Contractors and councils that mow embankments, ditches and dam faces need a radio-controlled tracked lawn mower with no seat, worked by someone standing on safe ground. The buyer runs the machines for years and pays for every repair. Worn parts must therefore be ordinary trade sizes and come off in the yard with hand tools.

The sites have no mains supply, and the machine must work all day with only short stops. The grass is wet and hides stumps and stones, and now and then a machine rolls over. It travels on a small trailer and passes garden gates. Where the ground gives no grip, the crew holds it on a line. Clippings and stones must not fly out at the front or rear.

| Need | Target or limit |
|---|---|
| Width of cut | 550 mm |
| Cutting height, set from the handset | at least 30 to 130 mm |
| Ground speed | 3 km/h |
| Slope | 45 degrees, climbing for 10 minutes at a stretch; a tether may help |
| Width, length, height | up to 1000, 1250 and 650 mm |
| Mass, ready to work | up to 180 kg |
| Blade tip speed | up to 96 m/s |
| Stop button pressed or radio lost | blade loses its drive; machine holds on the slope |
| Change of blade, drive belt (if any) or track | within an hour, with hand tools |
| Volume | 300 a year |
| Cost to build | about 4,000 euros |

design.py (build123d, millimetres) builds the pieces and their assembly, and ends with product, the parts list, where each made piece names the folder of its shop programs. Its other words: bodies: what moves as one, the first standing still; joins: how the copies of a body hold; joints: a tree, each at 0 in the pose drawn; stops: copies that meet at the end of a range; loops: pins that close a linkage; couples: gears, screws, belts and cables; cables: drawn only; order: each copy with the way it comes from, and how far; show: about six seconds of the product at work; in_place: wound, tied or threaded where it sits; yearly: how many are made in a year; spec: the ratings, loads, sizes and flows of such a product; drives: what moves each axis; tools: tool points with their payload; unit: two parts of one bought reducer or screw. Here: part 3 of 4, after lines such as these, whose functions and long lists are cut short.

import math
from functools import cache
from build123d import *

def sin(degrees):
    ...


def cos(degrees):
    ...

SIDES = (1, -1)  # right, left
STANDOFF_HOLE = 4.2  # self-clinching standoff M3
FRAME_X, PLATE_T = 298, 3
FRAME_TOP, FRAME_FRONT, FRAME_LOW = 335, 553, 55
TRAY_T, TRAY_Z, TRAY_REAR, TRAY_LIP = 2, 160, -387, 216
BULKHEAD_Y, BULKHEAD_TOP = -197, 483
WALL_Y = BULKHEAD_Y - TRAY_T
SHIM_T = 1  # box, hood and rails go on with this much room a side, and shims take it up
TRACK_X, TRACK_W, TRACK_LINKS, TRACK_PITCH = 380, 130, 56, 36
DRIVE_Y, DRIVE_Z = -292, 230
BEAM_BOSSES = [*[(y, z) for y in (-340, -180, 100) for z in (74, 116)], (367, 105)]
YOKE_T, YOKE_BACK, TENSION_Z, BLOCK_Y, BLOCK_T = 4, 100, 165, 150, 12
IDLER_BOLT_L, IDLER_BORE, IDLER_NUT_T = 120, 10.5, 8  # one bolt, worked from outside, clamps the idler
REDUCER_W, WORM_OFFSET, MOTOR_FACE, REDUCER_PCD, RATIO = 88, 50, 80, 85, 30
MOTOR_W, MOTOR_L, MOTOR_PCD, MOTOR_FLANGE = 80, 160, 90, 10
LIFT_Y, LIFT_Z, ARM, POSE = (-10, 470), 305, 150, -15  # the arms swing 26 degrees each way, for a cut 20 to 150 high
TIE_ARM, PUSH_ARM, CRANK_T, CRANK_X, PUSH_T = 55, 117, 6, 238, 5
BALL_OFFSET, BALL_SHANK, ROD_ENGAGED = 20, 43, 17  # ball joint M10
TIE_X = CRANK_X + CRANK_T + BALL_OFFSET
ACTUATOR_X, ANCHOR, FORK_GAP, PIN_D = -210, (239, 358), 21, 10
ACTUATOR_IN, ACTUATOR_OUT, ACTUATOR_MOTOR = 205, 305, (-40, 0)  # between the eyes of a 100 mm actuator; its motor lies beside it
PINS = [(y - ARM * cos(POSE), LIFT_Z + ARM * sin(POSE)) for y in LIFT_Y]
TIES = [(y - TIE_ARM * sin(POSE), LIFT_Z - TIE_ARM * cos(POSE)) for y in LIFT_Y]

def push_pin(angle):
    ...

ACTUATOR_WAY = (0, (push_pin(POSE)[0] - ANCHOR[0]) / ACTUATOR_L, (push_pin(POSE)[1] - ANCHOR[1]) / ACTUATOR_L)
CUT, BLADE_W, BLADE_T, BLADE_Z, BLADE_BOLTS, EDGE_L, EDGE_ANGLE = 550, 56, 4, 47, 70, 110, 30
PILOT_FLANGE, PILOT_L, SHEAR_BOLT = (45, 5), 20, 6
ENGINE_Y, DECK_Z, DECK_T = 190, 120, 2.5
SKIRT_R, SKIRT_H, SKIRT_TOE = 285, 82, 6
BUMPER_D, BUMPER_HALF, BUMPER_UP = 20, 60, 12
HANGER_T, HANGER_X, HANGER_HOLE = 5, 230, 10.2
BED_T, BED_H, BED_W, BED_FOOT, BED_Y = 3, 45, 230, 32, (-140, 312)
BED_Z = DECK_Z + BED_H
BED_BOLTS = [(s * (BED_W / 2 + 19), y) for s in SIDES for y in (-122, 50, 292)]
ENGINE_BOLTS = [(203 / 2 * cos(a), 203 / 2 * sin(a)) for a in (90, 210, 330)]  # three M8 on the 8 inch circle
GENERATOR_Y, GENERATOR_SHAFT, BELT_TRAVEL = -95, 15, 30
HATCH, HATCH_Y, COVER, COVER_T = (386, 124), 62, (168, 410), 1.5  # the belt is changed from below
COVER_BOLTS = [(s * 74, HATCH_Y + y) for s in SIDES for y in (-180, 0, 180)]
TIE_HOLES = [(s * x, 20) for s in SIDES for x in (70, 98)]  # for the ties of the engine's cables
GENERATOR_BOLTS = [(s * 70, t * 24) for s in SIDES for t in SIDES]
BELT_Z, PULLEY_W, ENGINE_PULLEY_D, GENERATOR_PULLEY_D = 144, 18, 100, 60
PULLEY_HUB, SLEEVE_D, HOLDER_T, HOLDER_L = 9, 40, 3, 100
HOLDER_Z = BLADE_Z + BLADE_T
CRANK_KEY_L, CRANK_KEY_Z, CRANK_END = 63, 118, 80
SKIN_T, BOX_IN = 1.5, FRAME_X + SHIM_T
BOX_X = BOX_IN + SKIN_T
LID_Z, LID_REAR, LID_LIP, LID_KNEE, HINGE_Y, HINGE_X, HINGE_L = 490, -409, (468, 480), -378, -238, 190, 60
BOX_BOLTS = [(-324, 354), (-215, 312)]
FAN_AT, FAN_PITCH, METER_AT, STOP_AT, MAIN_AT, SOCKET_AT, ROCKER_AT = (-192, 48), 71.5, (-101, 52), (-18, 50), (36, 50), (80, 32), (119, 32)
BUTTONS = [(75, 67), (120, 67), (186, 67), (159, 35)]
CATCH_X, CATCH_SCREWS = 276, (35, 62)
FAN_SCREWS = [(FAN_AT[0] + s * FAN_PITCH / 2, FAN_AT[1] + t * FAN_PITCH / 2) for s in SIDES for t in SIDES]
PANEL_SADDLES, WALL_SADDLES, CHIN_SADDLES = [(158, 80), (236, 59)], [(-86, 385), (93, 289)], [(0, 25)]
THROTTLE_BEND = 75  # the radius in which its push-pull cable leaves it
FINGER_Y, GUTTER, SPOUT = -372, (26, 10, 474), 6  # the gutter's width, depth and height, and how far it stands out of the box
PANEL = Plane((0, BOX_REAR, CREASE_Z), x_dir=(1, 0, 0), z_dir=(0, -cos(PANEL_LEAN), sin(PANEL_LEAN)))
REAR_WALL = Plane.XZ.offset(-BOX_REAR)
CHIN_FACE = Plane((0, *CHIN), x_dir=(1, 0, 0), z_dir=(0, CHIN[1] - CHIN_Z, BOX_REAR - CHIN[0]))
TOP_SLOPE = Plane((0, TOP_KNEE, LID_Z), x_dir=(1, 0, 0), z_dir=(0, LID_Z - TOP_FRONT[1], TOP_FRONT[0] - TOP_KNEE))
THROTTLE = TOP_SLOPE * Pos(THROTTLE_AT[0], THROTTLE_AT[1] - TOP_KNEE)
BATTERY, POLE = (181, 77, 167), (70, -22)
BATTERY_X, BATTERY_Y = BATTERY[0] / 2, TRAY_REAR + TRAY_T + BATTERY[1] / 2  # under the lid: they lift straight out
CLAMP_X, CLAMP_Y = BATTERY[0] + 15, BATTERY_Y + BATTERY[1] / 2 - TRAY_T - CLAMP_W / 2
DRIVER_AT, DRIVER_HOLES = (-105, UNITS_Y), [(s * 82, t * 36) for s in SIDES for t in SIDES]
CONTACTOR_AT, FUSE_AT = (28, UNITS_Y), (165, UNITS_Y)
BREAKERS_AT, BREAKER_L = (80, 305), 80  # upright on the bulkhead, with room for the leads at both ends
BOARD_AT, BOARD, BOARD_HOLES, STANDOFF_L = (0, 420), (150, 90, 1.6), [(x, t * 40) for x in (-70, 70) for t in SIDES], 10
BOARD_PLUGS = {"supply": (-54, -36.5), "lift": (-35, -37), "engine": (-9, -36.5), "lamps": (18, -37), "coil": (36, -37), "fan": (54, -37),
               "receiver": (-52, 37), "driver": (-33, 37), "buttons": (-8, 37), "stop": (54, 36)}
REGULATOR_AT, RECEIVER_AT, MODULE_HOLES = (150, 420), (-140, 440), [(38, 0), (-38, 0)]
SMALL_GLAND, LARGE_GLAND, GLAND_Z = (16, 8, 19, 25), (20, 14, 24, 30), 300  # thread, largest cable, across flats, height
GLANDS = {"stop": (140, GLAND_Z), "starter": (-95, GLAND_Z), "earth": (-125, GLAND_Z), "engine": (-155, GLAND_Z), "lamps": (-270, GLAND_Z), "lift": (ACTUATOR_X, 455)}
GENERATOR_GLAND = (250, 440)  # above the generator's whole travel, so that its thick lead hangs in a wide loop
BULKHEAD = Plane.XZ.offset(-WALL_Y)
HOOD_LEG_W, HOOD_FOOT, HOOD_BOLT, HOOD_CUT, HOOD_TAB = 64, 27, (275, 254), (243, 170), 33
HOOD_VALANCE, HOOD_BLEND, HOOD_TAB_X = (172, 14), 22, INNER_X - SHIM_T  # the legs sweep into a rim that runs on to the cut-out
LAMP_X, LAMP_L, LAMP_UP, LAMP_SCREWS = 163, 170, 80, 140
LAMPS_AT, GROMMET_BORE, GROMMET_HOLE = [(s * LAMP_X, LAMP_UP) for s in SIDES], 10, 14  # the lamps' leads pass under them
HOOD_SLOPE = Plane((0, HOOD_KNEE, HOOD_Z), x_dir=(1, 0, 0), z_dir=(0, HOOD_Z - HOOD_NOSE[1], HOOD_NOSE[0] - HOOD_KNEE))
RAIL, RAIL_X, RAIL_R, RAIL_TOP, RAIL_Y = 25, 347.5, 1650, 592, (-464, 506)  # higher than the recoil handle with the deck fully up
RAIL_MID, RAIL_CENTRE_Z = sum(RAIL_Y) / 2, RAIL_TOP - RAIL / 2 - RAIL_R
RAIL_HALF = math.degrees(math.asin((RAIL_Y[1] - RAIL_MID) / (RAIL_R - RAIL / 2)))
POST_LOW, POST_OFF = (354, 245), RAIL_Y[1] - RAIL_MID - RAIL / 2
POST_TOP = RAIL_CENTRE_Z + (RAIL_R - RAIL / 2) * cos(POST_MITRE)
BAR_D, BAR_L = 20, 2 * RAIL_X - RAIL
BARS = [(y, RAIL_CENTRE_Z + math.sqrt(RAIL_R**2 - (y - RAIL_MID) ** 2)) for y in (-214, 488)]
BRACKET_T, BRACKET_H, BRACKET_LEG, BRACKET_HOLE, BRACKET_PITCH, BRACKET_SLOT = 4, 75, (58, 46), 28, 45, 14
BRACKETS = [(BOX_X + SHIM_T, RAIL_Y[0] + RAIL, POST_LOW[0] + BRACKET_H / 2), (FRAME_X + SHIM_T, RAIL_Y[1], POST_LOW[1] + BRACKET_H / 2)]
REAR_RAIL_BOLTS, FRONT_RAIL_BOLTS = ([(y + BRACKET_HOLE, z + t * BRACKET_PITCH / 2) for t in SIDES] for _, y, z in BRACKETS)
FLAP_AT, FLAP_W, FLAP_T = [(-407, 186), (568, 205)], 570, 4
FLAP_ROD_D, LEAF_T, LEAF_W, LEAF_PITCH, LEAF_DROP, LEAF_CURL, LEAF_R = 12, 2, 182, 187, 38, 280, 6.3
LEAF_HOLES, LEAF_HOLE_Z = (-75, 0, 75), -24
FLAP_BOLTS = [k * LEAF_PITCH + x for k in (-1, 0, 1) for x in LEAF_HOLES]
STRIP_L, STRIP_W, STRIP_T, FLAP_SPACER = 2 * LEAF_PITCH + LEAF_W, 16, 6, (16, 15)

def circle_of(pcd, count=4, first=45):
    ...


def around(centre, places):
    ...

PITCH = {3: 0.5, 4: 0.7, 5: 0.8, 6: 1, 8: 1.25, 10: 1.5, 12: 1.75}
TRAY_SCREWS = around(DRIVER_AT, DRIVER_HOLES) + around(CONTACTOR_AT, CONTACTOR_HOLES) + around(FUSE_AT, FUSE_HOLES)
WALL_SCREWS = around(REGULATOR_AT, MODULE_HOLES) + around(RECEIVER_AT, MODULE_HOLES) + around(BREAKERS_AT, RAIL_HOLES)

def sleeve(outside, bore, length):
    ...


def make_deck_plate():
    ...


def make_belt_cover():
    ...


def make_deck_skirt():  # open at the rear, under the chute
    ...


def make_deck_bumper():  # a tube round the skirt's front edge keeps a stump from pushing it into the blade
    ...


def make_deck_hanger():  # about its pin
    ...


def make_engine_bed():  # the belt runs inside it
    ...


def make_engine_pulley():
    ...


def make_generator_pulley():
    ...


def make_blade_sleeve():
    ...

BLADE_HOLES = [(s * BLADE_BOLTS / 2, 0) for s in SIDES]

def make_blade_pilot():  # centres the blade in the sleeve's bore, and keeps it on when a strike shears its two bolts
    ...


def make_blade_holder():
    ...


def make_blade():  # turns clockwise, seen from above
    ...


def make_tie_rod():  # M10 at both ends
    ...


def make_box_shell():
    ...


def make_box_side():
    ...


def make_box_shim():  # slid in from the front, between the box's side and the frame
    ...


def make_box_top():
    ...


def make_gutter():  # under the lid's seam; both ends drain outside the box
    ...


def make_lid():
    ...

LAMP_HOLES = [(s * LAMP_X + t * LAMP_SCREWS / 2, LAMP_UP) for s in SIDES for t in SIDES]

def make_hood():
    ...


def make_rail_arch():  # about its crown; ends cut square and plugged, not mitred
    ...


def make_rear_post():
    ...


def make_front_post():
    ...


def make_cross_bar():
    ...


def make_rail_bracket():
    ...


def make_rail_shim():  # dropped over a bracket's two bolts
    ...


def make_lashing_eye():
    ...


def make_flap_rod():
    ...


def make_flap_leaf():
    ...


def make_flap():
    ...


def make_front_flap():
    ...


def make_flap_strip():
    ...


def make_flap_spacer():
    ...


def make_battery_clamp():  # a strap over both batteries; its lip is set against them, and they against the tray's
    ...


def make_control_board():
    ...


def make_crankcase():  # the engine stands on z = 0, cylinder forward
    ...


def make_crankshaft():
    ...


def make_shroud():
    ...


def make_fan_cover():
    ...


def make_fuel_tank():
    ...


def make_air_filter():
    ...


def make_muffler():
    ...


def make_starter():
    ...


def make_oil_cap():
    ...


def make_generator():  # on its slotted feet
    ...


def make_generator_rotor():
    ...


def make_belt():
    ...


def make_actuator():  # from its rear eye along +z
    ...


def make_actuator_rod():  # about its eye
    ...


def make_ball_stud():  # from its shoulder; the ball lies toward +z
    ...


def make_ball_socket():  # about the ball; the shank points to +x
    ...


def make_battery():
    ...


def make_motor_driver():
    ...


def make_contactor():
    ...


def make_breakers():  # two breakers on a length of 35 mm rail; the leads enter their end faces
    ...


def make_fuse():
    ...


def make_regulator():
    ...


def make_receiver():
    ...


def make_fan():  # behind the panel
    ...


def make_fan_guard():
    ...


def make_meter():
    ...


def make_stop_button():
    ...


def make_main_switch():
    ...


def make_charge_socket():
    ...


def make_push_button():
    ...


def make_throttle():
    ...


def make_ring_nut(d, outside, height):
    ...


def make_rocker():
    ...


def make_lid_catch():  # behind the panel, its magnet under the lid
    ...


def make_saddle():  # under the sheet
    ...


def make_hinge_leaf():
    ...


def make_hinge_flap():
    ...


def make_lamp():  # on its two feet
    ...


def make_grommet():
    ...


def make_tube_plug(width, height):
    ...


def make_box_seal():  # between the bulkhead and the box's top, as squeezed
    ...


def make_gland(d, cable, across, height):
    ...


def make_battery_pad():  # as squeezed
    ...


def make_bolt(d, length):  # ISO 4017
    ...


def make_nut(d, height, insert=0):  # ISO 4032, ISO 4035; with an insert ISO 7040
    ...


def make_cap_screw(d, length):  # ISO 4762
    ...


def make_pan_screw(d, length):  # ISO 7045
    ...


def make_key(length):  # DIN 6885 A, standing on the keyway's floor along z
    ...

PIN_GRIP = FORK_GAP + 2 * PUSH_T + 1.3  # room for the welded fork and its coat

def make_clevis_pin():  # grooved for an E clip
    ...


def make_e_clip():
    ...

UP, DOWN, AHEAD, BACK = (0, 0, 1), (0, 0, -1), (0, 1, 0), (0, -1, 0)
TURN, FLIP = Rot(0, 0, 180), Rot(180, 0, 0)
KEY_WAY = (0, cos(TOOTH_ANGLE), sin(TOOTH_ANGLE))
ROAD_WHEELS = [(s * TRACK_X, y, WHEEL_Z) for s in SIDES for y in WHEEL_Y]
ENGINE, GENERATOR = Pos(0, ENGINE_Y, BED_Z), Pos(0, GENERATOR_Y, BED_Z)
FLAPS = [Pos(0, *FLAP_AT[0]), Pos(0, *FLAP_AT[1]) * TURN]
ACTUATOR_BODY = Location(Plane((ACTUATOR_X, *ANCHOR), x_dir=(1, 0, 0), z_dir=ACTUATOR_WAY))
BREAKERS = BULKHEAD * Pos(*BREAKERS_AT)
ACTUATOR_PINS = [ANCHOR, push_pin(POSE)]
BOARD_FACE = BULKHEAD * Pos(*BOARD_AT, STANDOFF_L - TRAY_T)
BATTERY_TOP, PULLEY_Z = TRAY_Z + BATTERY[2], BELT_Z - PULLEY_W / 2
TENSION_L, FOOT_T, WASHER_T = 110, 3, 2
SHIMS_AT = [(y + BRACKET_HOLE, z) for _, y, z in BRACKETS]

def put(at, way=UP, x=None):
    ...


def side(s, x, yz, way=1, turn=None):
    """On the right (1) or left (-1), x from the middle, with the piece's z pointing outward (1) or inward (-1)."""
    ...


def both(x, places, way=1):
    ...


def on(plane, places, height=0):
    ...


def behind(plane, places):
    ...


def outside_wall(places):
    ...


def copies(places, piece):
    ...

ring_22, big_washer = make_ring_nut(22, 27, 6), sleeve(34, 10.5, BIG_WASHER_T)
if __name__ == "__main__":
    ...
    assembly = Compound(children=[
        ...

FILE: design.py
        *copies(both(HANGER_X, PINS, -1), make_nut(10, 8.4, 3)),  # Hanger nut
        *copies([*both(CRANK_X, TIES, -1), put((0, GENERATOR_Y, PULLEY_Z - WASHER_T), DOWN)], make_nut(10, 8.4, 3)),  # Lock nut M10
        *copies(both(CRANK_X + CRANK_T, TIES), make_ball_stud()),  # Ball stud
        *copies([side(s, TIE_X, at, 1, way) for at, way in zip(TIES, (AHEAD, BACK)) for s in SIDES], make_ball_socket()),  # Ball socket
        *copies([put((s * TIE_X, TIES[0][0] + BALL_SHANK - ROD_ENGAGED, TIES[0][1]), AHEAD) for s in SIDES], make_tie_rod()),  # Tie rod
        *copies([put((s * TIE_X, y + t * BALL_SHANK, z), (0, t, 0)) for (y, z), t in zip(TIES, SIDES) for s in SIDES], make_nut(10, 8.4)),  # Nut M10
        ACTUATOR_BODY * make_actuator(),  # Actuator-1
        put((ACTUATOR_X, *push_pin(POSE)), ACTUATOR_WAY) * make_actuator_rod(),  # Actuator rod-1
        *copies([put((ACTUATOR_X + FORK_GAP / 2 + PUSH_T, *at), (1, 0, 0)) for at in ACTUATOR_PINS], make_clevis_pin()),  # Clevis pin
        *copies([put((ACTUATOR_X + FORK_GAP / 2 + PUSH_T - PIN_GRIP, *at), (-1, 0, 0), DOWN) for at in ACTUATOR_PINS], make_e_clip()),  # E clip

        Pos(0, ENGINE_Y, DECK_Z) * make_deck_plate(),  # Deck plate-1
        Pos(0, ENGINE_Y, DECK_Z - DECK_T) * make_deck_skirt(),  # Deck skirt-1
        Pos(0, ENGINE_Y, DECK_Z - DECK_T - SKIRT_H + BUMPER_UP) * make_deck_bumper(),  # Deck bumper-1
        *copies([Pos(s * (HANGER_X + HANGER_T / 2), *at) * turn for at, turn in zip(PINS, (TURN, Pos())) for s in SIDES], make_deck_hanger()),  # Deck hanger
        Pos(0, 0, DECK_Z - DECK_T) * make_belt_cover(),  # Belt cover-1
        *copies([put((*at, DECK_Z - DECK_T - COVER_T), DOWN) for at in COVER_BOLTS], make_bolt(6, 10)),  # Cover bolt
        Pos(0, 0, DECK_Z) * make_engine_bed(),  # Engine bed-1
        *copies([Pos(*at, DECK_Z + BED_T) for at in BED_BOLTS], make_bolt(8, 16)),  # Bed bolt

        *copies([put((*at, DECK_Z - DECK_T), DOWN) for at in BED_BOLTS], make_nut(8, 6.8, 2.4)),  # Lock nut M8
        ENGINE * make_crankcase(),  # Engine-1
        ENGINE * make_crankshaft(),  # Crankshaft-1
        ENGINE * make_shroud(),  # Engine shroud-1
        ENGINE * make_fan_cover(),  # Engine fan cover-1
        ENGINE * make_fuel_tank(),  # Engine tank-1
        ENGINE * make_air_filter(),  # Engine air filter-1
        ENGINE * make_muffler(),  # Engine muffler-1
        ENGINE * make_starter(),  # Engine starter-1
        ENGINE * make_oil_cap(),  # Engine oil cap-1
        *copies([ENGINE * Pos(*at, -BED_T) * FLIP for at in ENGINE_BOLTS], make_bolt(8, 16)),  # Engine bolt
        GENERATOR * make_generator(),  # Generator-1
        GENERATOR * make_generator_rotor(),  # Generator rotor-1
        *copies([GENERATOR * Pos(*at, 6) for at in GENERATOR_BOLTS], sleeve(12, 6.4, 1.6)),  # Washer M6
        *copies([GENERATOR * Pos(*at, 7.6) for at in GENERATOR_BOLTS], make_cap_screw(6, 16)),  # Generator screw
        Pos(0, ENGINE_Y, CRANK_KEY_Z) * make_key(CRANK_KEY_L),  # Crank key-1
        Pos(0, ENGINE_Y, PULLEY_Z - PULLEY_HUB) * make_engine_pulley(),  # Engine pulley-1
        Pos(0, GENERATOR_Y, PULLEY_Z) * make_generator_pulley(),  # Generator pulley-1
        Pos(0, 0, BELT_Z) * make_belt(),  # V belt-1
        Pos(0, ENGINE_Y, HOLDER_Z + HOLDER_T) * make_blade_sleeve(),  # Blade sleeve-1
        Pos(0, ENGINE_Y, HOLDER_Z) * make_blade_holder(),  # Blade holder-1
        Pos(0, ENGINE_Y, BLADE_Z) * make_blade(),  # Blade-1
        *copies([put((x, ENGINE_Y, BLADE_Z), DOWN) for x, _ in BLADE_HOLES], make_bolt(SHEAR_BOLT, 16)),  # Blade bolt
        *copies([Pos(x, ENGINE_Y, HOLDER_Z + HOLDER_T) for x, _ in BLADE_HOLES], make_nut(SHEAR_BOLT, 5.2, 1.8)),  # Blade nut
        Pos(0, ENGINE_Y, BLADE_Z) * make_blade_pilot(),  # Blade pilot-1
        put((0, ENGINE_Y, BLADE_Z - PILOT_FLANGE[1]), DOWN) * make_bolt(10, 65),  # Centre bolt-1

        *copies([Pos(s * BATTERY_X, BATTERY_Y, TRAY_Z) for s in SIDES], make_battery()),  # Battery
        Pos(0, CLAMP_Y, TRAY_Z) * make_battery_clamp(),  # Battery clamp-1
        Pos(0, CLAMP_Y, TRAY_Z) * make_battery_pad(),  # Battery pad-1
        *copies([Pos(s * CLAMP_X, CLAMP_Y, TRAY_Z + TRAY_T) for s in SIDES], make_cap_screw(6, 10)),  # Clamp screw
        Pos(*DRIVER_AT, TRAY_Z) * make_motor_driver(),  # Motor driver-1
        Pos(*CONTACTOR_AT, TRAY_Z) * make_contactor(),  # Contactor-1
        BREAKERS * make_breakers(),  # Breakers-1
        Pos(*FUSE_AT, TRAY_Z) * make_fuse(),  # Main fuse-1
        Pos(FUSE_AT[0], FUSE_AT[1] - 20, TRAY_Z + 22) * sleeve(24, 12, 12),  # Current sensor-1
        BULKHEAD * Pos(*REGULATOR_AT) * make_regulator(),  # Regulator-1
        BULKHEAD * Pos(*RECEIVER_AT) * make_receiver(),  # Receiver-1
        *copies([*on(Plane.XY, TRAY_SCREWS, TRAY_Z + FOOT_T), *on(BULKHEAD, WALL_SCREWS, FOOT_T)], make_pan_screw(4, 8)),  # Unit screw
        *copies(on(BULKHEAD, around(BOARD_AT, BOARD_HOLES), -TRAY_T), sleeve(STANDOFF_HOLE, 3, STANDOFF_L)),  # Standoff
        BOARD_FACE * make_control_board(),  # Control board-1
        *copies(on(BOARD_FACE, BOARD_HOLES, BOARD[2]), make_pan_screw(3, 6)),  # Board screw
        *copies(outside_wall(GLANDS.values()), make_gland(*SMALL_GLAND)),  # Small gland
        *copies(on(BULKHEAD, GLANDS.values()), make_ring_nut(SMALL_GLAND[0], 22, 5)),  # Small gland nut
        outside_wall([GENERATOR_GLAND])[0] * make_gland(*LARGE_GLAND),  # Large gland-1
        BULKHEAD * Pos(*GENERATOR_GLAND) * make_ring_nut(LARGE_GLAND[0], 26, 6),  # Large gland nut-1

        Pos() * make_box_shell(),  # Box shell-1
        *copies([Pos(s * (BOX_X - SKIN_T / 2), 0, 0) for s in SIDES], make_box_side()),  # Box side
        Pos() * make_box_top(),  # Box top-1
        Pos() * make_box_seal(),  # Box seal-1
        *copies([Pos(s * (FRAME_X + SHIM_T / 2), 0, 0) for s in SIDES], make_box_shim()),  # Box shim
        Pos(0, HINGE_Y, GUTTER[2]) * make_gutter(),  # Gutter-1
        Pos() * make_lid(),  # Lid-1
        *copies([Pos(s * HINGE_X, HINGE_Y, LID_Z) for s in SIDES], make_hinge_leaf()),  # Hinge leaf
        *copies([Pos(s * HINGE_X, HINGE_Y, LID_Z) for s in SIDES], make_hinge_flap()),  # Hinge flap
        *copies([Pos(s * CATCH_X, 0, 0) for s in SIDES], make_lid_catch()),  # Lid catch
        *copies(both(BOX_X, BOX_BOLTS), make_bolt(5, 8)),  # Box bolt
        PANEL * Pos(*FAN_AT, -SKIN_T) * make_fan(),  # Fan-1
        PANEL * Pos(*FAN_AT) * make_fan_guard(),  # Fan guard-1
        *copies(on(PANEL, FAN_SCREWS, 1.5), make_pan_screw(4, 12)),  # Fan screw
        *copies([*on(PANEL, [(s * CATCH_X, up) for s in SIDES for up in CATCH_SCREWS] + PANEL_SADDLES), *on(REAR_WALL, WALL_SADDLES), *on(CHIN_FACE, CHIN_SADDLES)], make_pan_screw(4, 10)),  # Panel screw
        *copies(behind(PANEL, PANEL_SADDLES) + behind(REAR_WALL, WALL_SADDLES) + behind(CHIN_FACE, CHIN_SADDLES), make_saddle()),  # Cable saddle
        PANEL * Pos(*METER_AT) * make_meter(),  # Meter-1
        behind(PANEL, [METER_AT])[0] * make_ring_nut(52, 62, 8),  # Meter nut-1
        PANEL * Pos(*STOP_AT) * make_stop_button(),  # Stop button-1
        PANEL * Pos(*MAIN_AT) * make_main_switch(),  # Main switch-1
        PANEL * Pos(*SOCKET_AT) * make_charge_socket(),  # Charge socket-1
        THROTTLE * make_throttle(),  # Throttle-1
        *copies(behind(PANEL, [STOP_AT, MAIN_AT, SOCKET_AT]) + behind(THROTTLE, [(0, 0)]), ring_22),  # Ring nut
        PANEL * Pos(*ROCKER_AT) * Rot(0, 0, 90) * make_rocker(),  # Light switch-1
        *copies(on(PANEL, BUTTONS), make_push_button()),  # Push button
        *copies(behind(PANEL, BUTTONS), make_ring_nut(12, 15, 3)),  # Button nut

        Pos() * make_hood(),  # Hood-1
        *copies([Pos(s * HOOD_BOLT[0], HOOD_BOLT[1], FRAME_TOP + SKIN_T) for s in SIDES], make_bolt(6, 10)),  # Hood bolt
        *copies(behind(HOOD_SLOPE, LAMP_HOLES), make_bolt(6, 12)),  # Lamp bolt
        *copies(on(HOOD_SLOPE, LAMPS_AT), make_lamp()),  # Lamp
        *copies(on(HOOD_SLOPE, LAMPS_AT), make_grommet()),  # Grommet
        *copies([Pos(s * RAIL_X, RAIL_MID, RAIL_CENTRE_Z + RAIL_R) for s in SIDES], make_rail_arch()),  # Rail arch
        *copies([Pos(s * RAIL_X, RAIL_MID - POST_OFF, POST_TOP) for s in SIDES], make_rear_post()),  # Rear post
        *copies([Pos(s * RAIL_X, RAIL_MID + POST_OFF, POST_TOP) * TURN for s in SIDES], make_front_post()),  # Front post
        *copies([put((-BAR_L / 2, *at), (1, 0, 0)) for at in BARS], make_cross_bar()),  # Cross bar
        *copies([Pos(s * x, y, z) * Rot(0, 90 - 90 * s, 0) for x, y, z in BRACKETS for s in SIDES], make_rail_bracket()),  # Rail bracket
        *copies([Pos(s * (RAIL_X + 5), RAIL_Y[0], POST_LOW[0]) for s in SIDES], make_lashing_eye()),  # Lashing eye
        *copies([*[Pos(s * RAIL_X, RAIL_MID, RAIL_CENTRE_Z) * Rot(-t * RAIL_HALF, 0, 0) * put((0, 0, RAIL_R), (0, t, 0)) for t in (-1, 1) for s in SIDES],
                 *[put((s * RAIL_X, RAIL_MID + t * POST_OFF, z), DOWN) for t, z in zip((-1, 1), POST_LOW) for s in SIDES]], make_tube_plug(RAIL, RAIL)),  # Tube plug
        *copies([Pos(s * (x + SHIM_T / 2), *at) for x, at in ((BOX_X, SHIMS_AT[0]), (FRAME_X, SHIMS_AT[1]), (HOOD_TAB_X, SHIMS_AT[1])) for s in SIDES], make_rail_shim()),  # Rail shim
        *copies(both(BRACKETS[0][0] + BRACKET_T, REAR_RAIL_BOLTS) + both(BRACKETS[1][0] + BRACKET_T, FRONT_RAIL_BOLTS), make_bolt(8, 20)),  # Rail bolt

        *copies([flap * put((0, 0, 0), (1, 0, 0)) for flap in FLAPS], make_flap_rod()),  # Flap rod
        *copies([flap * Pos(k * LEAF_PITCH, 0, 0) for flap in FLAPS for k in (0, 1, -1)], make_flap_leaf()),  # Flap leaf
        *copies([place for at in FLAP_AT for place in both(STRIP_L / 2 + 1, [at])], make_flap_spacer()),  # Flap spacer
        FLAPS[0] * Pos(0, -LEAF_R, 0) * make_flap(),  # Flap-1
        FLAPS[1] * Pos(0, -LEAF_R, 0) * make_front_flap(),  # Front flap-1
        *copies([flap * Pos(0, FLAP_T - LEAF_R, LEAF_HOLE_Z) for flap in FLAPS], make_flap_strip()),  # Flap strip
        *copies([flap * put((x, -LEAF_R - LEAF_T, LEAF_HOLE_Z), BACK) for flap in FLAPS for x in FLAP_BOLTS], make_bolt(6, 12)),  # Flap bolt
        *copies(both(FRAME_X, FLAP_AT[:1]), sleeve(12, 6.1, SHIM_T)),  # Shim washer
        *copies(both(BOX_X, FLAP_AT[:1]) + both(FRAME_X, FLAP_AT[1:]), make_bolt(6, 16)),  # Rod bolt
    ])


# ---------------------------------------------------------------- the product

def n(name, *numbers):
    return [f"{name}-{k}" for k in numbers]


def span(name, first, last):
    return n(name, *range(first, last + 1))


def made(name, material, finish, **more):
    return {name: {"folder": name.lower().replace(" ", "_"), "material": material, "finish": finish, **more}}


def unit(name, finish, material, grams, *threads, **more):
    return {"bought": name, "finish": finish, "material": material, "grams": grams, **({"threads": list(threads)} if threads else {}), **more}


def thread(d, start, end, male=False, pitch=None):
    return {"male": male, "d": d, "pitch": pitch or PITCH[d], "from": list(start), "to": list(end)}


def along_z(d, z0, z1, at=(0, 0), **more):
    return thread(d, (*at, z0), (*at, z1), **more)


def barrel(d, depth):
    return along_z(d, 0, -depth, male=True, pitch=1)


def step(what, way=UP, travel=40):
    return {"put": what if isinstance(what, list) else [what], "from": list(way), "travel": travel}


def group(name, first, *steps):
    return {"group": name, "steps": [{"put": first if isinstance(first, list) else [first]}, *steps]}


def pair(names, way=1, travel=40):
    """Copies that alternate right and left, each from outside (1) or inside (-1)."""
    return [step(names[k::2], (s * way, 0, 0), travel) for k, s in enumerate(SIDES)]


def hinge(name, parent, moves, at, axis=(1, 0, 0), **more):
    return {"name": name, "type": "hinge", "on": parent, "moves": moves, "at": list(at), "axis": list(axis), **more}


S235, S355, DC01 = "mild steel S235", "structural steel S355", "steel DC01"
BLACK, ORANGE, ZINC, YELLOW_ZINC = "#1b1c20 paint", "#f2760c paint", "zinc steel", "#b5a45e zinc steel"
ENGINE_UNIT = "vertical-shaft petrol engine 224 cc 9 hp (4.5 kW net, 14 N m), 24 V electric start, fuel cut-off, with tank, filter and muffler"
MOTOR_UNIT = "brushless motor 24 V 750 W 3000 rpm 2.4 N m, 80 mm frame, with Hall sensors and spring-applied brake"
REDUCER_UNIT = "worm gearbox reducer size 050, 30:1, hollow bore 25, with its bearings and lip seals"
ACTUATOR_UNIT = "linear actuator 24 V 1500 N 8 mm/s, stroke 100, self-locking lead screw, two limit switches"
GENERATOR_UNIT = "permanent-magnet generator 28 V 1500 W, three-phase"
ENGINE_PARTS = ["Engine-1", "Crankshaft-1", *[f"Engine {part}-1" for part in ("shroud", "fan cover", "tank", "air filter", "muffler", "starter", "oil cap")]]
NAMES = ("right", "left")
WHEEL_NAMES = [f"{name} road wheel {k}" for name in NAMES for k in (1, 2, 3)] + [f"{name} idler" for name in NAMES]
BOSSES, FLAP_SHEETS = 2 * len(BEAM_BOSSES), ("Flap-1", "Front flap-1")
PANEL_OUT, PANEL_IN, TOP_OUT, HOOD_OUT = tuple(PANEL.z_dir), tuple(-PANEL.z_dir), tuple(TOP_SLOPE.z_dir), tuple(HOOD_SLOPE.z_dir)
LID_OPEN = 90 + math.degrees(math.atan2(BARS[0][0] - HINGE_Y, BARS[0][1] - LID_Z) - math.asin(BAR_D / 2 / math.dist(BARS[0], (HINGE_Y, LID_Z))))


def wheel_parts(k):
    """Hub, dishes, inner rings, outer rings, axle and spacers of the wheel of that index."""
    kind, j = ("Wheel", k) if k < len(ROAD_WHEELS) else ("Idler", k - len(ROAD_WHEELS))
    two = lambda name, i: n(name, 2 * i + 1, 2 * i + 2)
    return f"Wheel hub-{k + 1}", two(f"{kind} dish", j), two("Wheel bearing inner", k), two("Wheel bearing outer", k), f"{kind} axle-{j + 1}", two(f"{kind} spacer", j)


def wheel_group(k):
    hub, dishes, inner, outer, shaft, spacers = wheel_parts(k)
    yoke = [step(f"@{NAMES[k - len(ROAD_WHEELS)]} yoke", BACK, 130)] if k >= len(ROAD_WHEELS) else []
    return group(WHEEL_NAMES[k], hub, *pair(dishes), step([inner[0], outer[0]], (1, 0, 0)), step(shaft, (-1, 0, 0), 110), step([inner[1], outer[1]], (-1, 0, 0)), *pair(spacers), *yoke)


def drive_steps(k):
    s, i, name = SIDES[k], k + 1, NAMES[k]
    out, inward, mine = (s, 0, 0), (-s, 0, 0), lambda piece, count: n(piece, *range(i, count + 1, 2))
    return [
        group(f"{name} gearmotor", [f"Reducer-{i}", f"Worm-{i}", f"Worm wheel-{i}"], step([f"Track motor-{i}", f"Motor rotor-{i}"], UP, 50), step(span("Motor screw", 4 * k + 1, 4 * k + 4), UP, 160)),
        group(f"{name} housing", f"Bearing housing-{i}", step([f"Drive bearing inner-{i}", f"Drive bearing outer-{i}"], out), step(f"Circlip-{i}", out, 20)),
        group(f"{name} shaft", f"Drive shaft-{i}", step(f"Drive key-{i}", KEY_WAY, 20)),
        group(f"{name} sprocket", f"Sprocket hub-{i}", step(f"Sprocket-{i}", out)),
        {"put": [f"@{name} gearmotor"], "path": [[-s * 6, 0, 0], [0, 0, 300]]},
        step(f"@{name} shaft", out, 100), step(f"@{name} housing", out, 120), step(mine("Housing screw", 8), out, 60),
        step(f"End washer-{i}", inward, 10), step(f"End bolt-{i}", inward, 30), step(f"Drive key-{i + 2}", KEY_WAY, 20),
        step(f"@{name} sprocket", out, 70), step(f"End washer-{i + 2}", out, 10), step(f"End bolt-{i + 2}", out, 30),
        group(f"{name} yoke", f"Yoke plate-{i}", *pair(n("Yoke arm", 2 * k + 1, 2 * k + 2))), *[wheel_group(j) for j in (3 * k, 3 * k + 1, 3 * k + 2, 6 + k)],
        group(f"{name} beam", f"Track beam-{i}", step(mine("Beam boss", BOSSES), inward), step(f"Tension block-{i}"),
              *[step(f"@{WHEEL_NAMES[j]}", DOWN, 120) for j in range(3 * k, 3 * k + 3)], *pair(span("Axle bolt", 6 * k + 1, 6 * k + 6)),
              step(f"@{name} idler", AHEAD, 200), step(f"Idler nut-{i}", inward, 20), step(f"Washer M10-{i}", out), step(f"Idler bolt-{i}", out, 125),
              step(f"Tension nut-{i}", BACK, 20), step(f"Tension screw-{i}", BACK, 100)),
        step(f"@{name} beam", DOWN, 200), step(mine("Beam bolt", BOSSES), inward)]


def tie_rod_group(k):
    return group(f"{NAMES[k]} tie rod", f"Tie rod-{k + 1}", step(f"Nut M10-{k + 1}", BACK), step(f"Nut M10-{k + 3}", AHEAD),
                 step([f"Ball socket-{k + 1}", f"Ball stud-{k + 1}"], BACK), step([f"Ball socket-{k + 3}", f"Ball stud-{k + 3}"], AHEAD))


def flap_steps(k):
    inside = (AHEAD, BACK)[k]
    return [group(f"flap {k + 1}", f"Flap rod-{k + 1}", step(f"Flap leaf-{3 * k + 1}", (1, 0, 0), 400), *pair(n("Flap leaf", 3 * k + 2, 3 * k + 3), SIDES[k], 220), *pair(n("Flap spacer", 2 * k + 1, 2 * k + 2)),
                  step(FLAP_SHEETS[k], inside), step(f"Flap strip-{k + 1}", inside), step(span("Flap bolt", 9 * k + 1, 9 * k + 9), (BACK, AHEAD)[k])),
            step(f"@flap {k + 1}", DOWN, 60), *([] if k else [step(n("Shim washer", 1, 2), DOWN, 60)]), *pair(n("Rod bolt", 2 * k + 1, 2 * k + 2))]


def lead(d, colour, *points, body="frame"):
    """A cable through points; a point may name the body that carries it."""
    spots = [(p[0], Vector(p[1])) if isinstance(p[0], str) else (body, Vector(p)) for p in points]
    legs = [(b[1] - a[1]).normalized() for a, b in zip(spots, spots[1:])]
    ways = [legs[0], *[(a + b).normalized() for a, b in zip(legs, legs[1:])], legs[-1]]
    return {"d": d, "finish": f"{colour} rubber", "through": [[name, [round(v, 1) for v in at], [round(v, 3) for v in way]] for (name, at), way in zip(spots, ways)]}


def plug(name, out=30):
    """At the mouth of a connector of the control board, and straight out of it."""
    mouth = {"supply": 12.8, "engine": 12.8, "stop": 10.9, "receiver": 8, "driver": 8, "buttons": 8}.get(name, 9.9)
    return [tuple((BOARD_FACE * Pos(*BOARD_PLUGS[name], BOARD[2] + z)).position) for z in (mouth, out)]


def back_of(at, depth, out=20):
    return [tuple(PANEL.from_local_coords((*at, -z))) for z in (depth + out, depth)]


def post_at(x, y, z, out=20):
    """On an upright terminal, and straight up from it."""
    return [(x, y, z), (x, y, z + out)]


def through_wall(at):
    """Through a gland, from inside the box."""
    return [(at[0], BULKHEAD_Y + y, at[1]) for y in (-14, 34)]


def deck(*points):
    return [("deck", p) for p in points]


def service_loop(gland, x, *beyond):
    """Out of a gland, over an arch that leaves the deck its whole travel, and along the engine bed through the ties."""
    arch = [(gland[0] + (x - gland[0]) * f, y, GLAND_Z + up) for f, y, up in ((0, -148, 1), (0.1, -126, 14), (0.3, -104, 32), (0.6, -78, 28))]
    return [*through_wall(gland), *arch, *deck(*[(x, y, BED_Z + up) for y, up in ((-66, 130), (-63, 50), (-52, 20), (-28, 7), (0, 5), (TIE_HOLES[0][1], 5))], *beyond)]


def under_hood(x, depth):
    return tuple(HOOD_SLOPE.from_local_coords((x, LAMP_UP, -depth)))


POLE_Y, POLE_Z = BATTERY_Y + POLE[1], BATTERY_TOP + 8
MINUS, LINK_LEFT, LINK_RIGHT, PLUS = [post_at(s * BATTERY_X + t * POLE[0], POLE_Y, POLE_Z, 8) for s in (-1, 1) for t in (-1, 1)]
FUSE_OUT, FUSE_IN = [post_at(FUSE_AT[0], FUSE_AT[1] + t * 20, TRAY_Z + 34, 40) for t in SIDES]
CONTACT_IN, CONTACT_OUT = [post_at(CONTACTOR_AT[0] + s * 12, CONTACTOR_AT[1] + 8, TRAY_Z + 64, 14) for s in SIDES]
CONTROL_IN, CONTROL_OUT, CHARGE_IN, CHARGE_OUT = [post_at(BREAKERS_AT[0] + s * 9, WALL_Y - 28, BREAKERS_AT[1] + t * BREAKER_L / 2, t * 15) for s in (-1, 1) for t in (-1, 1)]
DRIVER_PLUS, DRIVER_MINUS, PHASES_RIGHT, PHASES_LEFT = [post_at(DRIVER_AT[0] + s * 68, DRIVER_AT[1] + y, TRAY_Z + 26, 50) for y in (18, -14) for s in SIDES]
HALL_RIGHT, DRIVER_SIGNAL, HALL_LEFT = [post_at(DRIVER_AT[0] + x, DRIVER_AT[1] - 40, TRAY_Z + 18, 60) for x in (38, 0, -38)]
MOTOR_LEADS = {x: post_at(x, DRIVE_Y - WORM_OFFSET + MOTOR_W / 2 + 9, DRIVE_Z + MOTOR_FACE + 92, -18)[::-1] for s in SIDES for x in (s * 243, s * 260)}
LAMP_LEADS = [[under_hood(s * LAMP_X, depth) for depth in (-13, 6)] for s in SIDES]
THROTTLE_ARC = [tuple((THROTTLE * Pos(THROTTLE_BEND * (1 - cos(a)), 0, -40 - THROTTLE_BEND * sin(a))).position) for a in range(0, 91, 15)]

# Supply rails
#   24 V traction: two 12 V 20 Ah blocks in series, 100 A fuse, contactor, motor driver (2 x 40 A, 80 A peak), 16 mm2.
#   24 V start: from the contactor's output to the starter's solenoid (50 A) and back from the crankcase, 16 mm2.
#   24 V control: 16 mm2 as far as the 10 A breaker, then main switch and control board with a 7.5 A fuse; 5 V 1 A on the board for its processor and the receiver.
#   28 V charge: generator (3 x 6 mm2), regulator (50 A), 10 mm2, 63 A breaker. The sensor on the main fuse's input lets the regulator hold the battery's charge to 6 A. The panel socket charges through the 10 A breaker.
# Loads and inputs; no two plugs of the board are alike, and all latch
#   Track motors (37 A each): driver channels 1 and 2, 3 x 6 mm2. Their Hall sensors and brakes: the driver's plugs, a seven-core cable each.
#   Lift actuator (3 A, limit switches inside it): relays K1 and K2, two-core cable. Lamps: K5, two-core. Fan: J7, two-core.
#   Engine, five-core from J3: starter solenoid (K3); K4 earths the ignition at rest and opens the fuel valve when pulled, so a lost lead stops the engine.
#   Stop button: its closed contact feeds all relay coils, the contactor's coil (K6), the starter solenoid and the fuel valve; open, it cuts them all and sets the brakes.
#     Its second contact earths the ignition by a two-core lead of its own.
#   Receiver: serial line to J8. Driver's speed pulses: J9. Panel buttons and light switch: J10, two cores each. Meter: after the main switch.
CABLES = [
    lead(7, "black", LINK_LEFT[0], (-15, POLE_Y, POLE_Z + 15), (0, POLE_Y, POLE_Z + 21), (15, POLE_Y, POLE_Z + 15), LINK_RIGHT[0]),
    lead(7, "red", *PLUS, (162, -345, 366), (164, -295, 358), (165, -272, 320), *FUSE_IN[::-1]),
    lead(7, "red", *FUSE_OUT, (140, -238, 256), (66, -243, 256), *CONTACT_IN[::-1]),
    lead(7, "red", *CONTACT_OUT, (-10, -238, 264), *DRIVER_PLUS[::-1]),
    lead(7, "black", *MINUS, (-166, -345, 366), (-176, -290, 350), (-176, -242, 285), *DRIVER_MINUS[::-1]),
    lead(7, "red", FUSE_OUT[0], (158, -229, 210), (135, -226, 216), (92, -226, 218), (74, -227, 232), *CONTROL_IN[::-1]),
    lead(7, "red", FUSE_OUT[0], (159, -230, 216), (138, -229, 226), (110, -228, 226), (93, -227, 235), *CHARGE_IN[::-1]),
    lead(3, "red", *CONTROL_OUT, (70, -245, 372), (50, -330, 378), *back_of((MAIN_AT[0] + 5, MAIN_AT[1]), 42)),
    lead(3, "red", *back_of((MAIN_AT[0] - 5, MAIN_AT[1]), 42)[::-1], (-10, -320, 378), *plug("supply")[::-1]),
    lead(3, "black", *MINUS, (-130, -335, 368), (-72, -275, 380), *plug("supply")[::-1]),
    lead(6, "red", (119, -209, 408), (108, -212, 404), (93, -224, 385), *CHARGE_OUT[::-1]),
    lead(6, "black", (135, -207, 385), (135, -212, 372), (108, -268, 356), (-100, -290, 355), (-148, -345, 366), *MINUS[::-1]),
    lead(3, "grey", (147, -207, 385), (147, -212, 366), (150, -250, 300), (156, -270, 240), (156, -271, 194)),  # current sensor
    lead(3, "red", *back_of((SOCKET_AT[0] + 5, SOCKET_AT[1]), 28)[::-1], (88, -340, 374), (74, -245, 374), *CONTROL_OUT[::-1]),
    lead(3, "black", *back_of((SOCKET_AT[0] - 5, SOCKET_AT[1]), 28)[::-1], (20, -385, 372), (-130, -378, 368), *MINUS[::-1]),
    lead(13, "black", *PHASES_RIGHT, (0, -284, 268), (110, -290, 268), (190, -290, 315), (234, -292, 355), *MOTOR_LEADS[243]),
    lead(13, "black", *PHASES_LEFT, (-182, -275, 295), (-218, -289, 340), *MOTOR_LEADS[-243]),
    lead(5, "grey", *HALL_RIGHT, (-40, -298, 262), (110, -301, 256), (195, -298, 302), (250, -293, 345), *MOTOR_LEADS[260]),
    lead(5, "grey", *HALL_LEFT, (-170, -292, 290), (-240, -293, 335), *MOTOR_LEADS[-260]),
    lead(4, "grey", *plug("driver"), (-60, -280, 420), (-100, -290, 320), *DRIVER_SIGNAL[::-1]),
    lead(3, "grey", *plug("receiver", 20), (-85, -238, 450), (-100, -215, 450), (-110, -210, 450)),
    lead(4, "red", *plug("stop"), (20, -320, 420), *back_of((STOP_AT[0] - 5, STOP_AT[1]), 42)),
    lead(4, "red", *plug("coil"), (38, -266, 345), *post_at(CONTACTOR_AT[0] + 12, CONTACTOR_AT[1] - 18, TRAY_Z + 60, 30)[::-1]),
    lead(3, "black", *plug("fan"), (0, -330, 385), (-130, -385, 385), *back_of((FAN_AT[0] + 34, FAN_AT[1] - 26), 26.5, 12)),
    lead(3, "red", *back_of(MAIN_AT, 42)[::-1], (-35, -370, 380), *back_of((METER_AT[0] + 10, METER_AT[1]), 30)),
    lead(3, "black", *MINUS, (-140, -368, 378), *back_of((METER_AT[0] - 10, METER_AT[1]), 30)),
    *[lead(3, "grey", *plug("buttons"), (60, -340, 440), *back_of(at, 22)) for at in BUTTONS],
    lead(3, "grey", *plug("buttons"), (60, -340, 440), *back_of(ROCKER_AT, 17.1)),
    lead(13, "black", (160, -214, 385), (163, -233, 378), (173, -255, 377), (188, -270, 385), (206, -275, 400), (228, -264, 421), (243, -242, 432), *through_wall(GENERATOR_GLAND),
         (250, -122, 432), (246, -85, 407), (234, -57, 366), *deck((158, -71, 271), (115, -88, 255), (82, -95, 251), (66, -95, 251))),
    lead(5, "grey", *back_of((STOP_AT[0] + 5, STOP_AT[1]), 42)[::-1], (40, -345, 368), (125, -285, 345), (139, -240, 306), *service_loop(GLANDS["stop"], 84, (84, 65, 190), (70, 110, 225), (58, 124, 225))),
    lead(7, "red", *CONTACT_OUT, (0, -250, 278), (-50, -260, 298), (-88, -240, 300), *service_loop(GLANDS["starter"], -79, (-100, 55, 200), (-112, 75, 220), (-112, 92, 221))),
    lead(7, "black", *MINUS, (-156, -340, 368), (-145, -280, 335), (-128, -240, 303), *service_loop(GLANDS["earth"], -86, (-78, 62, 194), (-52, 105, 200), (-42, 112, 200))),
    lead(7, "grey", *plug("engine", 40), (-70, -276, 345), (-142, -258, 306), (-155, -230, 300), *service_loop(GLANDS["engine"], -93, (-116, 62, 194), (-116, 90, 205), (-114, 102, 205))),
    lead(5, "black", *plug("lift"), (-150, -266, 410), (-205, -240, 450), *through_wall(GLANDS["lift"]), (-222, -95, 466), (-248, -10, 440),
         *[("actuator", tuple((ACTUATOR_BODY * Pos(*ACTUATOR_MOTOR, z)).position)) for z in (180, 128)]),
    lead(5, "black", *plug("lamps"), (-120, -278, 382), (-225, -255, 335), (-264, -230, 303), *through_wall(GLANDS["lamps"]), (-282, -115, 318), *[(-286, y, 327) for y in (-60, -10, 200, 420, 470)],
         (-274, 505, 328), (-250, 532, 365), (-232, 528, 420), under_hood(-LAMP_X - 22, 20), *LAMP_LEADS[1][::-1]),
    lead(5, "black", *LAMP_LEADS[1], *[under_hood(x, 20) for x in (22 - LAMP_X, 0, LAMP_X - 22)], *LAMP_LEADS[0][::-1]),
    lead(5, "black", *THROTTLE_ARC, (20, -165, 382), (100, -70, 420), *deck((165, 60, 330), (172, 260, 235), (110, 320, 226), (87, 320, 226))),  # throttle
]

product = {
    "name": "Radio-controlled tracked slope mower",
    "yearly": 300,
    "pieces": {
        **made("Side plate right", S355, BLACK), **made("Side plate left", S355, BLACK), **made("Tray", S235, BLACK), **made("Front tube", S235, BLACK),
        **made("Sill", S355, BLACK), **made("Sill sleeve", S235, BLACK), **made("Gusset", S355, BLACK),
        **made("Actuator bracket", S355, BLACK), **made("Actuator ear", S235, BLACK), **made("Pivot boss", S235, BLACK),
        **made("Track beam", S355, "#2a2b31 paint"), **made("Beam boss", S355, "#2a2b31 paint"), **made("Tension block", S235, "#2a2b31 paint", threads=[thread(12, (0, -BLOCK_T / 2, 0), (0, BLOCK_T / 2, 0))]),
        **made("Yoke arm", S235, BLACK), **made("Yoke plate", S355, BLACK), **made("Idler nut", S355, ZINC, threads=[thread(10, (-IDLER_NUT_T / 2, 0, 0), (IDLER_NUT_T / 2, 0, 0))]),
        **made("Wheel hub", S355, YELLOW_ZINC), **made("Wheel dish", DC01, YELLOW_ZINC), **made("Idler dish", DC01, YELLOW_ZINC),
        **made("Wheel axle", "steel C45", ZINC), **made("Idler axle", "steel C45", ZINC), **made("Wheel spacer", S235, ZINC), **made("Idler spacer", S235, ZINC),
        **made("Sprocket", S355, BLACK), **made("Sprocket hub", S355, BLACK), **made("Drive shaft", "steel C45", ZINC), **made("Bearing housing", "aluminium 6061-T6", "black anodised aluminium"),
        **made("Lift shaft", S235, BLACK), **made("Bell crank", S355, BLACK), **made("Actuator crank", S355, BLACK), **made("Tie rod", S235, ZINC),

        **made("Deck plate", S355, ORANGE), **made("Deck skirt", S355, ORANGE), **made("Deck bumper", S235, ORANGE), **made("Deck hanger", S355, ORANGE), **made("Belt cover", S235, ORANGE),
        **made("Hanger sleeve", "steel C45", ZINC), **made("Engine bed", S355, BLACK),
        **made("Engine pulley", "steel C45", ZINC), **made("Generator pulley", "steel C45", ZINC),
        **made("Blade sleeve", S355, BLACK), **made("Blade holder", S355, BLACK), **made("Blade pilot", "steel C45", ZINC),
        **made("Blade", "wear steel 450 HB", BLACK),
        **made("Box shell", DC01, ORANGE), **made("Box side", DC01, ORANGE), **made("Box top", DC01, ORANGE), **made("Gutter", DC01, ORANGE), **made("Lid", DC01, ORANGE), **made("Hood", DC01, ORANGE),
        **made("Rail arch", S235, BLACK), **made("Rear post", S235, BLACK), **made("Front post", S235, BLACK), **made("Cross bar", S235, BLACK),
        **made("Rail bracket", S355, BLACK), **made("Lashing eye", S235, BLACK), **made("Box shim", DC01, ZINC), **made("Rail shim", DC01, ZINC),
        **made("Flap rod", "steel C45", ZINC), **made("Flap leaf", DC01, YELLOW_ZINC), **made("Flap strip", S235, ZINC), **made("Flap spacer", S235, ORANGE),
        **made("Flap", "rubber NR", "black rubber"), **made("Front flap", "rubber NR", "black rubber"),
        **made("Battery clamp", S235, ZINC), **made("Control board", "FR4", "green plastic"),

        "Track": unit(f"rubber track {TRACK_W} x {TRACK_PITCH} x {TRACK_LINKS}, endless belt with steel cords and core bars", "#2c3038 rubber", "rubber", 5200),
        "Reducer": unit(REDUCER_UNIT, BLACK, "aluminium", 2200, *[along_z(6, MOTOR_FACE, MOTOR_FACE - 14, at) for at in around((0, -WORM_OFFSET), circle_of(MOTOR_PCD))],
                        *[thread(8, (s * REDUCER_W / 2, *at), (s * (REDUCER_W / 2 - 18), *at)) for s in SIDES for at in circle_of(REDUCER_PCD)]),
        "Worm": unit(REDUCER_UNIT, "steel", "steel", 400), "Worm wheel": unit(REDUCER_UNIT, "bronze", "bronze", 900),
        "Track motor": unit(MOTOR_UNIT, BLACK, "aluminium", 2400), "Motor rotor": unit(MOTOR_UNIT, "steel", "steel", 900),
        "Engine": unit(ENGINE_UNIT, "#55575c paint", "aluminium", 7000, *[along_z(8, 0, 16, at) for at in ENGINE_BOLTS]),
        "Crankshaft": unit(ENGINE_UNIT, "steel", "steel", 3400, along_z(10, CRANK_END - BED_Z, CRANK_END - BED_Z + 34)),
        "Engine shroud": unit(ENGINE_UNIT, "#5e1420 plastic", "PP", 700), "Engine fan cover": unit(ENGINE_UNIT, "#262a33 plastic", "PP", 600),
        "Engine tank": unit(ENGINE_UNIT, "black plastic", "HDPE", 400), "Engine air filter": unit(ENGINE_UNIT, "black plastic", "PP", 300),
        "Engine muffler": unit(ENGINE_UNIT, "blackened steel", "steel", 800), "Engine starter": unit(ENGINE_UNIT, BLACK, "steel", 1000), "Engine oil cap": unit(ENGINE_UNIT, "#c9b24a plastic", "PA6", 30),
        "Generator": unit(GENERATOR_UNIT, BLACK, "aluminium", 2200),
        "Generator rotor": unit(GENERATOR_UNIT, "steel", "steel", 1200, along_z(10, PULLEY_Z + 1 - BED_Z, PULLEY_Z - 15 - BED_Z, male=True)),
        "V belt": unit("V-belt XPZ 812", "black rubber", "rubber", 60),
        "Actuator": unit(ACTUATOR_UNIT, "aluminium", "aluminium", 900), "Actuator rod": unit(ACTUATOR_UNIT, "stainless steel", "stainless steel", 200),
        "Ball stud": unit("angle ball joint M10", ZINC, "steel", 35, along_z(10, 0, -19, male=True)),
        "Ball socket": unit("angle ball joint M10", ZINC, "steel", 65, thread(10, (BALL_SHANK, 0, 0), (BALL_SHANK - 22, 0, 0))),
        "Battery": unit("sealed lead-acid battery 12 V 20 Ah", "#1f6f68 plastic", "ABS", 6000),
        "Motor driver": unit("two-channel brushless motor driver 24 V, 2 x 40 A (80 A peak), with brake outputs", BLACK, "aluminium", 600),
        "Contactor": unit("DC contactor 24 V 150 A", "black plastic", "PA6", 250),
        "Breakers": unit("DC circuit breakers 10 A and 63 A on 35 mm rail", "white plastic", "PA6", 240),
        "Main fuse": unit("bolt-down fuse 100 A in its holder", "black plastic", "PA6", 80),
        "Current sensor": unit("Hall current sensor ring 100 A, to suit the regulator", "black plastic", "PA6", 10),
        "Battery pad": unit("self-adhesive foam strip 30 x 6", "black rubber", "foam", 15),  # squeezed by a third
        "Box seal": unit("self-adhesive closed-cell foam strip 10 x 6", "black rubber", "foam", 5),  # squeezed by a third
        "Regulator": unit("three-phase rectifier-regulator 28 V 50 A, with battery current input and adjustable charging limit", "aluminium", "aluminium", 350),
        "Receiver": unit("radio receiver 2.4 GHz 5 V, ten channels, serial output, fail-safe", "black plastic", "ABS", 40),
        "Fan": unit("fan 24 V 2 W, 80 x 25", "#39465a plastic", "PBT", 80, *[along_z(4, 0, -12, at) for at in around((-FAN_AT[0], -FAN_AT[1]), FAN_SCREWS)]),
        "Fan guard": unit("wire finger guard 80 mm", "chrome", "steel", 15),
        "Meter": unit("round battery voltmeter 24 V, 52 mm", "#24202a plastic", "ABS", 70, barrel(52, 30)), "Meter nut": unit("ring nut M52 x 1", "black plastic", "PA6", 8, along_z(52, 0, 8, pitch=1)),
        "Stop button": unit("emergency stop switch 22 mm, twist release, one closed and one open contact, 10 A", "#c0202c plastic", "PA6", 50, barrel(22, 42)),
        "Main switch": unit("rotary main switch 22 mm, 24 V 20 A", "#c0202c plastic", "PA6", 60, barrel(22, 42)),
        "Charge socket": unit("charging socket 22 mm, 24 V 10 A, with cap", "black plastic", "PA6", 30, barrel(22, 28)),
        "Throttle": unit("push-pull throttle control with wing handle and friction lock", "black plastic", "PA6", 120, barrel(22, 40)),
        "Ring nut": unit("ring nut M22 x 1", "black plastic", "PA6", 3, along_z(22, 0, 6, pitch=1)),
        "Push button": unit("sealed push button switch 12 mm, 24 V 2 A", "stainless steel", "stainless steel", 10, barrel(12, 22)),
        "Button nut": unit("ring nut M12 x 1", "stainless steel", "stainless steel", 2, along_z(12, 0, 3, pitch=1)),
        "Light switch": {"bought": "SWITCH rocker", "finish": "#7a1016 plastic"},
        "Lamp": unit("LED light bar 24 V 18 W, 170 mm", "#23303a paint", "aluminium", 260, *[along_z(6, 0, 14, (s * LAMP_SCREWS / 2, 0)) for s in SIDES]),
        "Hinge leaf": unit("weld-on butt hinge 60 mm", ORANGE, "steel", 30), "Hinge flap": unit("weld-on butt hinge 60 mm", ORANGE, "steel", 20),
        "Lid catch": unit("magnet catch 10 N", "black plastic", "PA6", 30, *[thread(4, *[PANEL.from_local_coords((0, up, -SKIN_T - z)) for z in (0, 9)]) for up in CATCH_SCREWS]),
        "Cable saddle": unit("cable tie saddle with M4 insert", "white plastic", "PA6", 3, along_z(4, 0, 9)),
        "Tube plug": unit("ribbed tube plug 25 x 25", "black plastic", "LDPE", 3), "Sill plug": unit("ribbed tube plug 80 x 20", "black plastic", "LDPE", 8),
        "Grommet": unit("rubber grommet 10 x 14 for 1.5 sheet", "black rubber", "rubber EPDM", 1),
        **{f"{name} gland": unit(f"cable gland M{d} x 1.5 with strain relief, for cables to {cable} mm", "black plastic", "PA6", 8, along_z(d, 0, -8, male=True, pitch=1.5)) for name, (d, cable, *_) in (("Small", SMALL_GLAND), ("Large", LARGE_GLAND))},
        **{f"{name} gland nut": unit(f"gland lock nut M{d} x 1.5", "black plastic", "PA6", 2, along_z(d, 0, height, pitch=1.5)) for name, d, height in (("Small", SMALL_GLAND[0], 5), ("Large", LARGE_GLAND[0], 6))},

        **{f"{name} bearing {ring}": unit(f"sealed ball bearing {size}", "steel", "bearing steel", grams)
           for name, size, weights in (("Wheel", "6204-2RS C3", (36, 70)), ("Drive", "6205-2RS", (46, 82))) for ring, grams in zip(("inner", "outer"), weights)},
        "Pivot bush": unit("flanged sintered bronze bush 16 x 20 x 24", "bronze", "sintered bronze", 22), "Hanger bush": unit("flanged sintered bronze bush 16 x 20 x 10", "bronze", "sintered bronze", 11),
        "Pivot screw": unit("shoulder screw ISO 7379 16 x 25, M12, with locking patch", ZINC, "steel", 90, along_z(12, 0, -18, male=True)),
        "Blade bolt": unit("shear bolt M6 x 16, class 4.8", ZINC, "steel", 6, along_z(SHEAR_BOLT, 0, -16, male=True)), "Shim washer": unit("shim washer DIN 988 6 x 12 x 1", ZINC, "steel", 0.7),
        "Drive key": unit("parallel key DIN 6885 A 8 x 7 x 45", "steel", "steel", 19), "Crank key": unit("parallel key DIN 6885 A 8 x 7 x 63", "steel", "steel", 27),
        "Circlip": unit("internal circlip DIN 472 52 x 2", "blackened steel", "spring steel", 8, flexible=True),
        "Rail nut": unit("hexagon weld nut DIN 929 M8", "steel", "steel", 6, along_z(8, 6.5, -0.9)),
        "End bolt": unit("hexagon bolt M10 x 25, 8.8, with locking patch", ZINC, "steel", 27, along_z(10, 0, -25, male=True)),
        "End washer": unit("heavy washer 10.5 x 34 x 4", ZINC, "steel", 26), "Clevis pin": unit("grooved clevis pin 10 x 38", ZINC, "steel", 25),
        **{name: {"bought": standard} for name, standard in {
            "E clip": "DIN6799 8", "Clinch nut": "CLINCH M6", "Box nut": "CLINCH M5", "Unit nut": "CLINCH M4", "Standoff": f"STANDOFF M3x{STANDOFF_L}", "Washer M6": "ISO7089 M6", "Washer M10": "ISO7089 M10",
            "Nut M10": "ISO4032 M10", "Hanger nut": "ISO7040 M10", "Tension nut": "ISO4032 M12", "Lock nut M8": "ISO7040 M8", "Lock nut M10": "ISO7040 M10", "Blade nut": "ISO7040 M6",
            "Tension screw": f"ISO4017 M12x{TENSION_L}", "Beam bolt": "ISO4017 M10x30", "Axle bolt": "ISO4017 M10x20", "Idler bolt": f"ISO4017 M10x{IDLER_BOLT_L}",
            "Hanger screw": "ISO4017 M10x35", "Centre bolt": "ISO4017 M10x65", "Bed bolt": "ISO4017 M8x16", "Engine bolt": "ISO4017 M8x16", "Rail bolt": "ISO4017 M8x20",
            "Box bolt": "ISO4017 M5x8", "Hood bolt": "ISO4017 M6x10", "Cover bolt": "ISO4017 M6x10", "Lamp bolt": "ISO4017 M6x12", "Flap bolt": "ISO4017 M6x12", "Rod bolt": "ISO4017 M6x16",
            "Clamp screw": "ISO4762 M6x10", "Motor screw": "ISO4762 M6x20", "Housing screw": "ISO4762 M8x25", "Generator screw": "ISO4762 M6x16",
            "Unit screw": "ISO7045 M4x8", "Fan screw": "ISO7045 M4x12", "Panel screw": "ISO7045 M4x10", "Board screw": "ISO7045 M3x6"}.items()},
    },
    "bodies": {
        "frame": ["Side plate right-1"],
        **{f"{name} sprocket": [*[f"{piece}-{i}" for piece in ("Sprocket", "Sprocket hub", "Drive shaft", "Worm wheel", "Drive bearing inner")],
                                *[copy for piece in ("Drive key", "End washer", "End bolt") for copy in n(piece, i, i + 2)]] for i, name in enumerate(NAMES, 1)},
        **{f"{name} rotor": [f"Motor rotor-{i}", f"Worm-{i}"] for i, name in enumerate(NAMES, 1)},
        **{name: [wheel_parts(k)[0], *wheel_parts(k)[1], *wheel_parts(k)[3]] for k, name in enumerate(WHEEL_NAMES)},
        **{f"{name} lift shaft": [f"Lift shaft-{k + 1}", *[copy for piece in ("Bell crank", "Hanger bush", "Pivot screw", "Ball stud") for copy in n(piece, 2 * k + 1, 2 * k + 2)], *n("Lock nut M10", 2 * k + 1, 2 * k + 2),
                                  *([] if k else [*n("Actuator crank", 1, 2), "Clevis pin-2", "E clip-2"])] for k, name in enumerate(("rear", "front"))},
        **{f"{name} tie rod": [f"Tie rod-{i}", *n("Ball socket", i, i + 2), *n("Nut M10", i, i + 2)] for i, name in enumerate(NAMES, 1)},
        "deck": ["Deck plate-1", "Deck skirt-1", "Deck bumper-1", *[copy for piece in ("Deck hanger", "Hanger sleeve", "Hanger screw", "Hanger nut") for copy in span(piece, 1, 4)], *span("Washer M10", 3, 6),
                 "Belt cover-1", *span("Cover bolt", 1, 6), "Engine bed-1", *span("Bed bolt", 1, 6), *span("Lock nut M8", 1, 6),
                 *[part for part in ENGINE_PARTS if part != "Crankshaft-1"], *span("Engine bolt", 1, 3), "Generator-1", *span("Generator screw", 1, 4), *span("Washer M6", 1, 4), *span("Clinch nut", 5, 14), "V belt-1"],
        "blade": ["Blade-1", "Crankshaft-1", "Crank key-1", "Engine pulley-1", "Blade sleeve-1", "Blade holder-1", *n("Blade bolt", 1, 2), *n("Blade nut", 1, 2), "Blade pilot-1", "Centre bolt-1"],
        "generator rotor": ["Generator rotor-1", "Generator pulley-1", "Washer M10-7", "Lock nut M10-5"],
        "actuator": ["Actuator-1"], "actuator rod": ["Actuator rod-1"],
        "lid": ["Lid-1", *n("Hinge flap", 1, 2)],
        **{f"{name} flap": [*span("Flap leaf", 3 * k + 1, 3 * k + 3), FLAP_SHEETS[k], f"Flap strip-{k + 1}", *span("Flap bolt", 9 * k + 1, 9 * k + 9)] for k, name in enumerate(("rear", "front"))},
    },
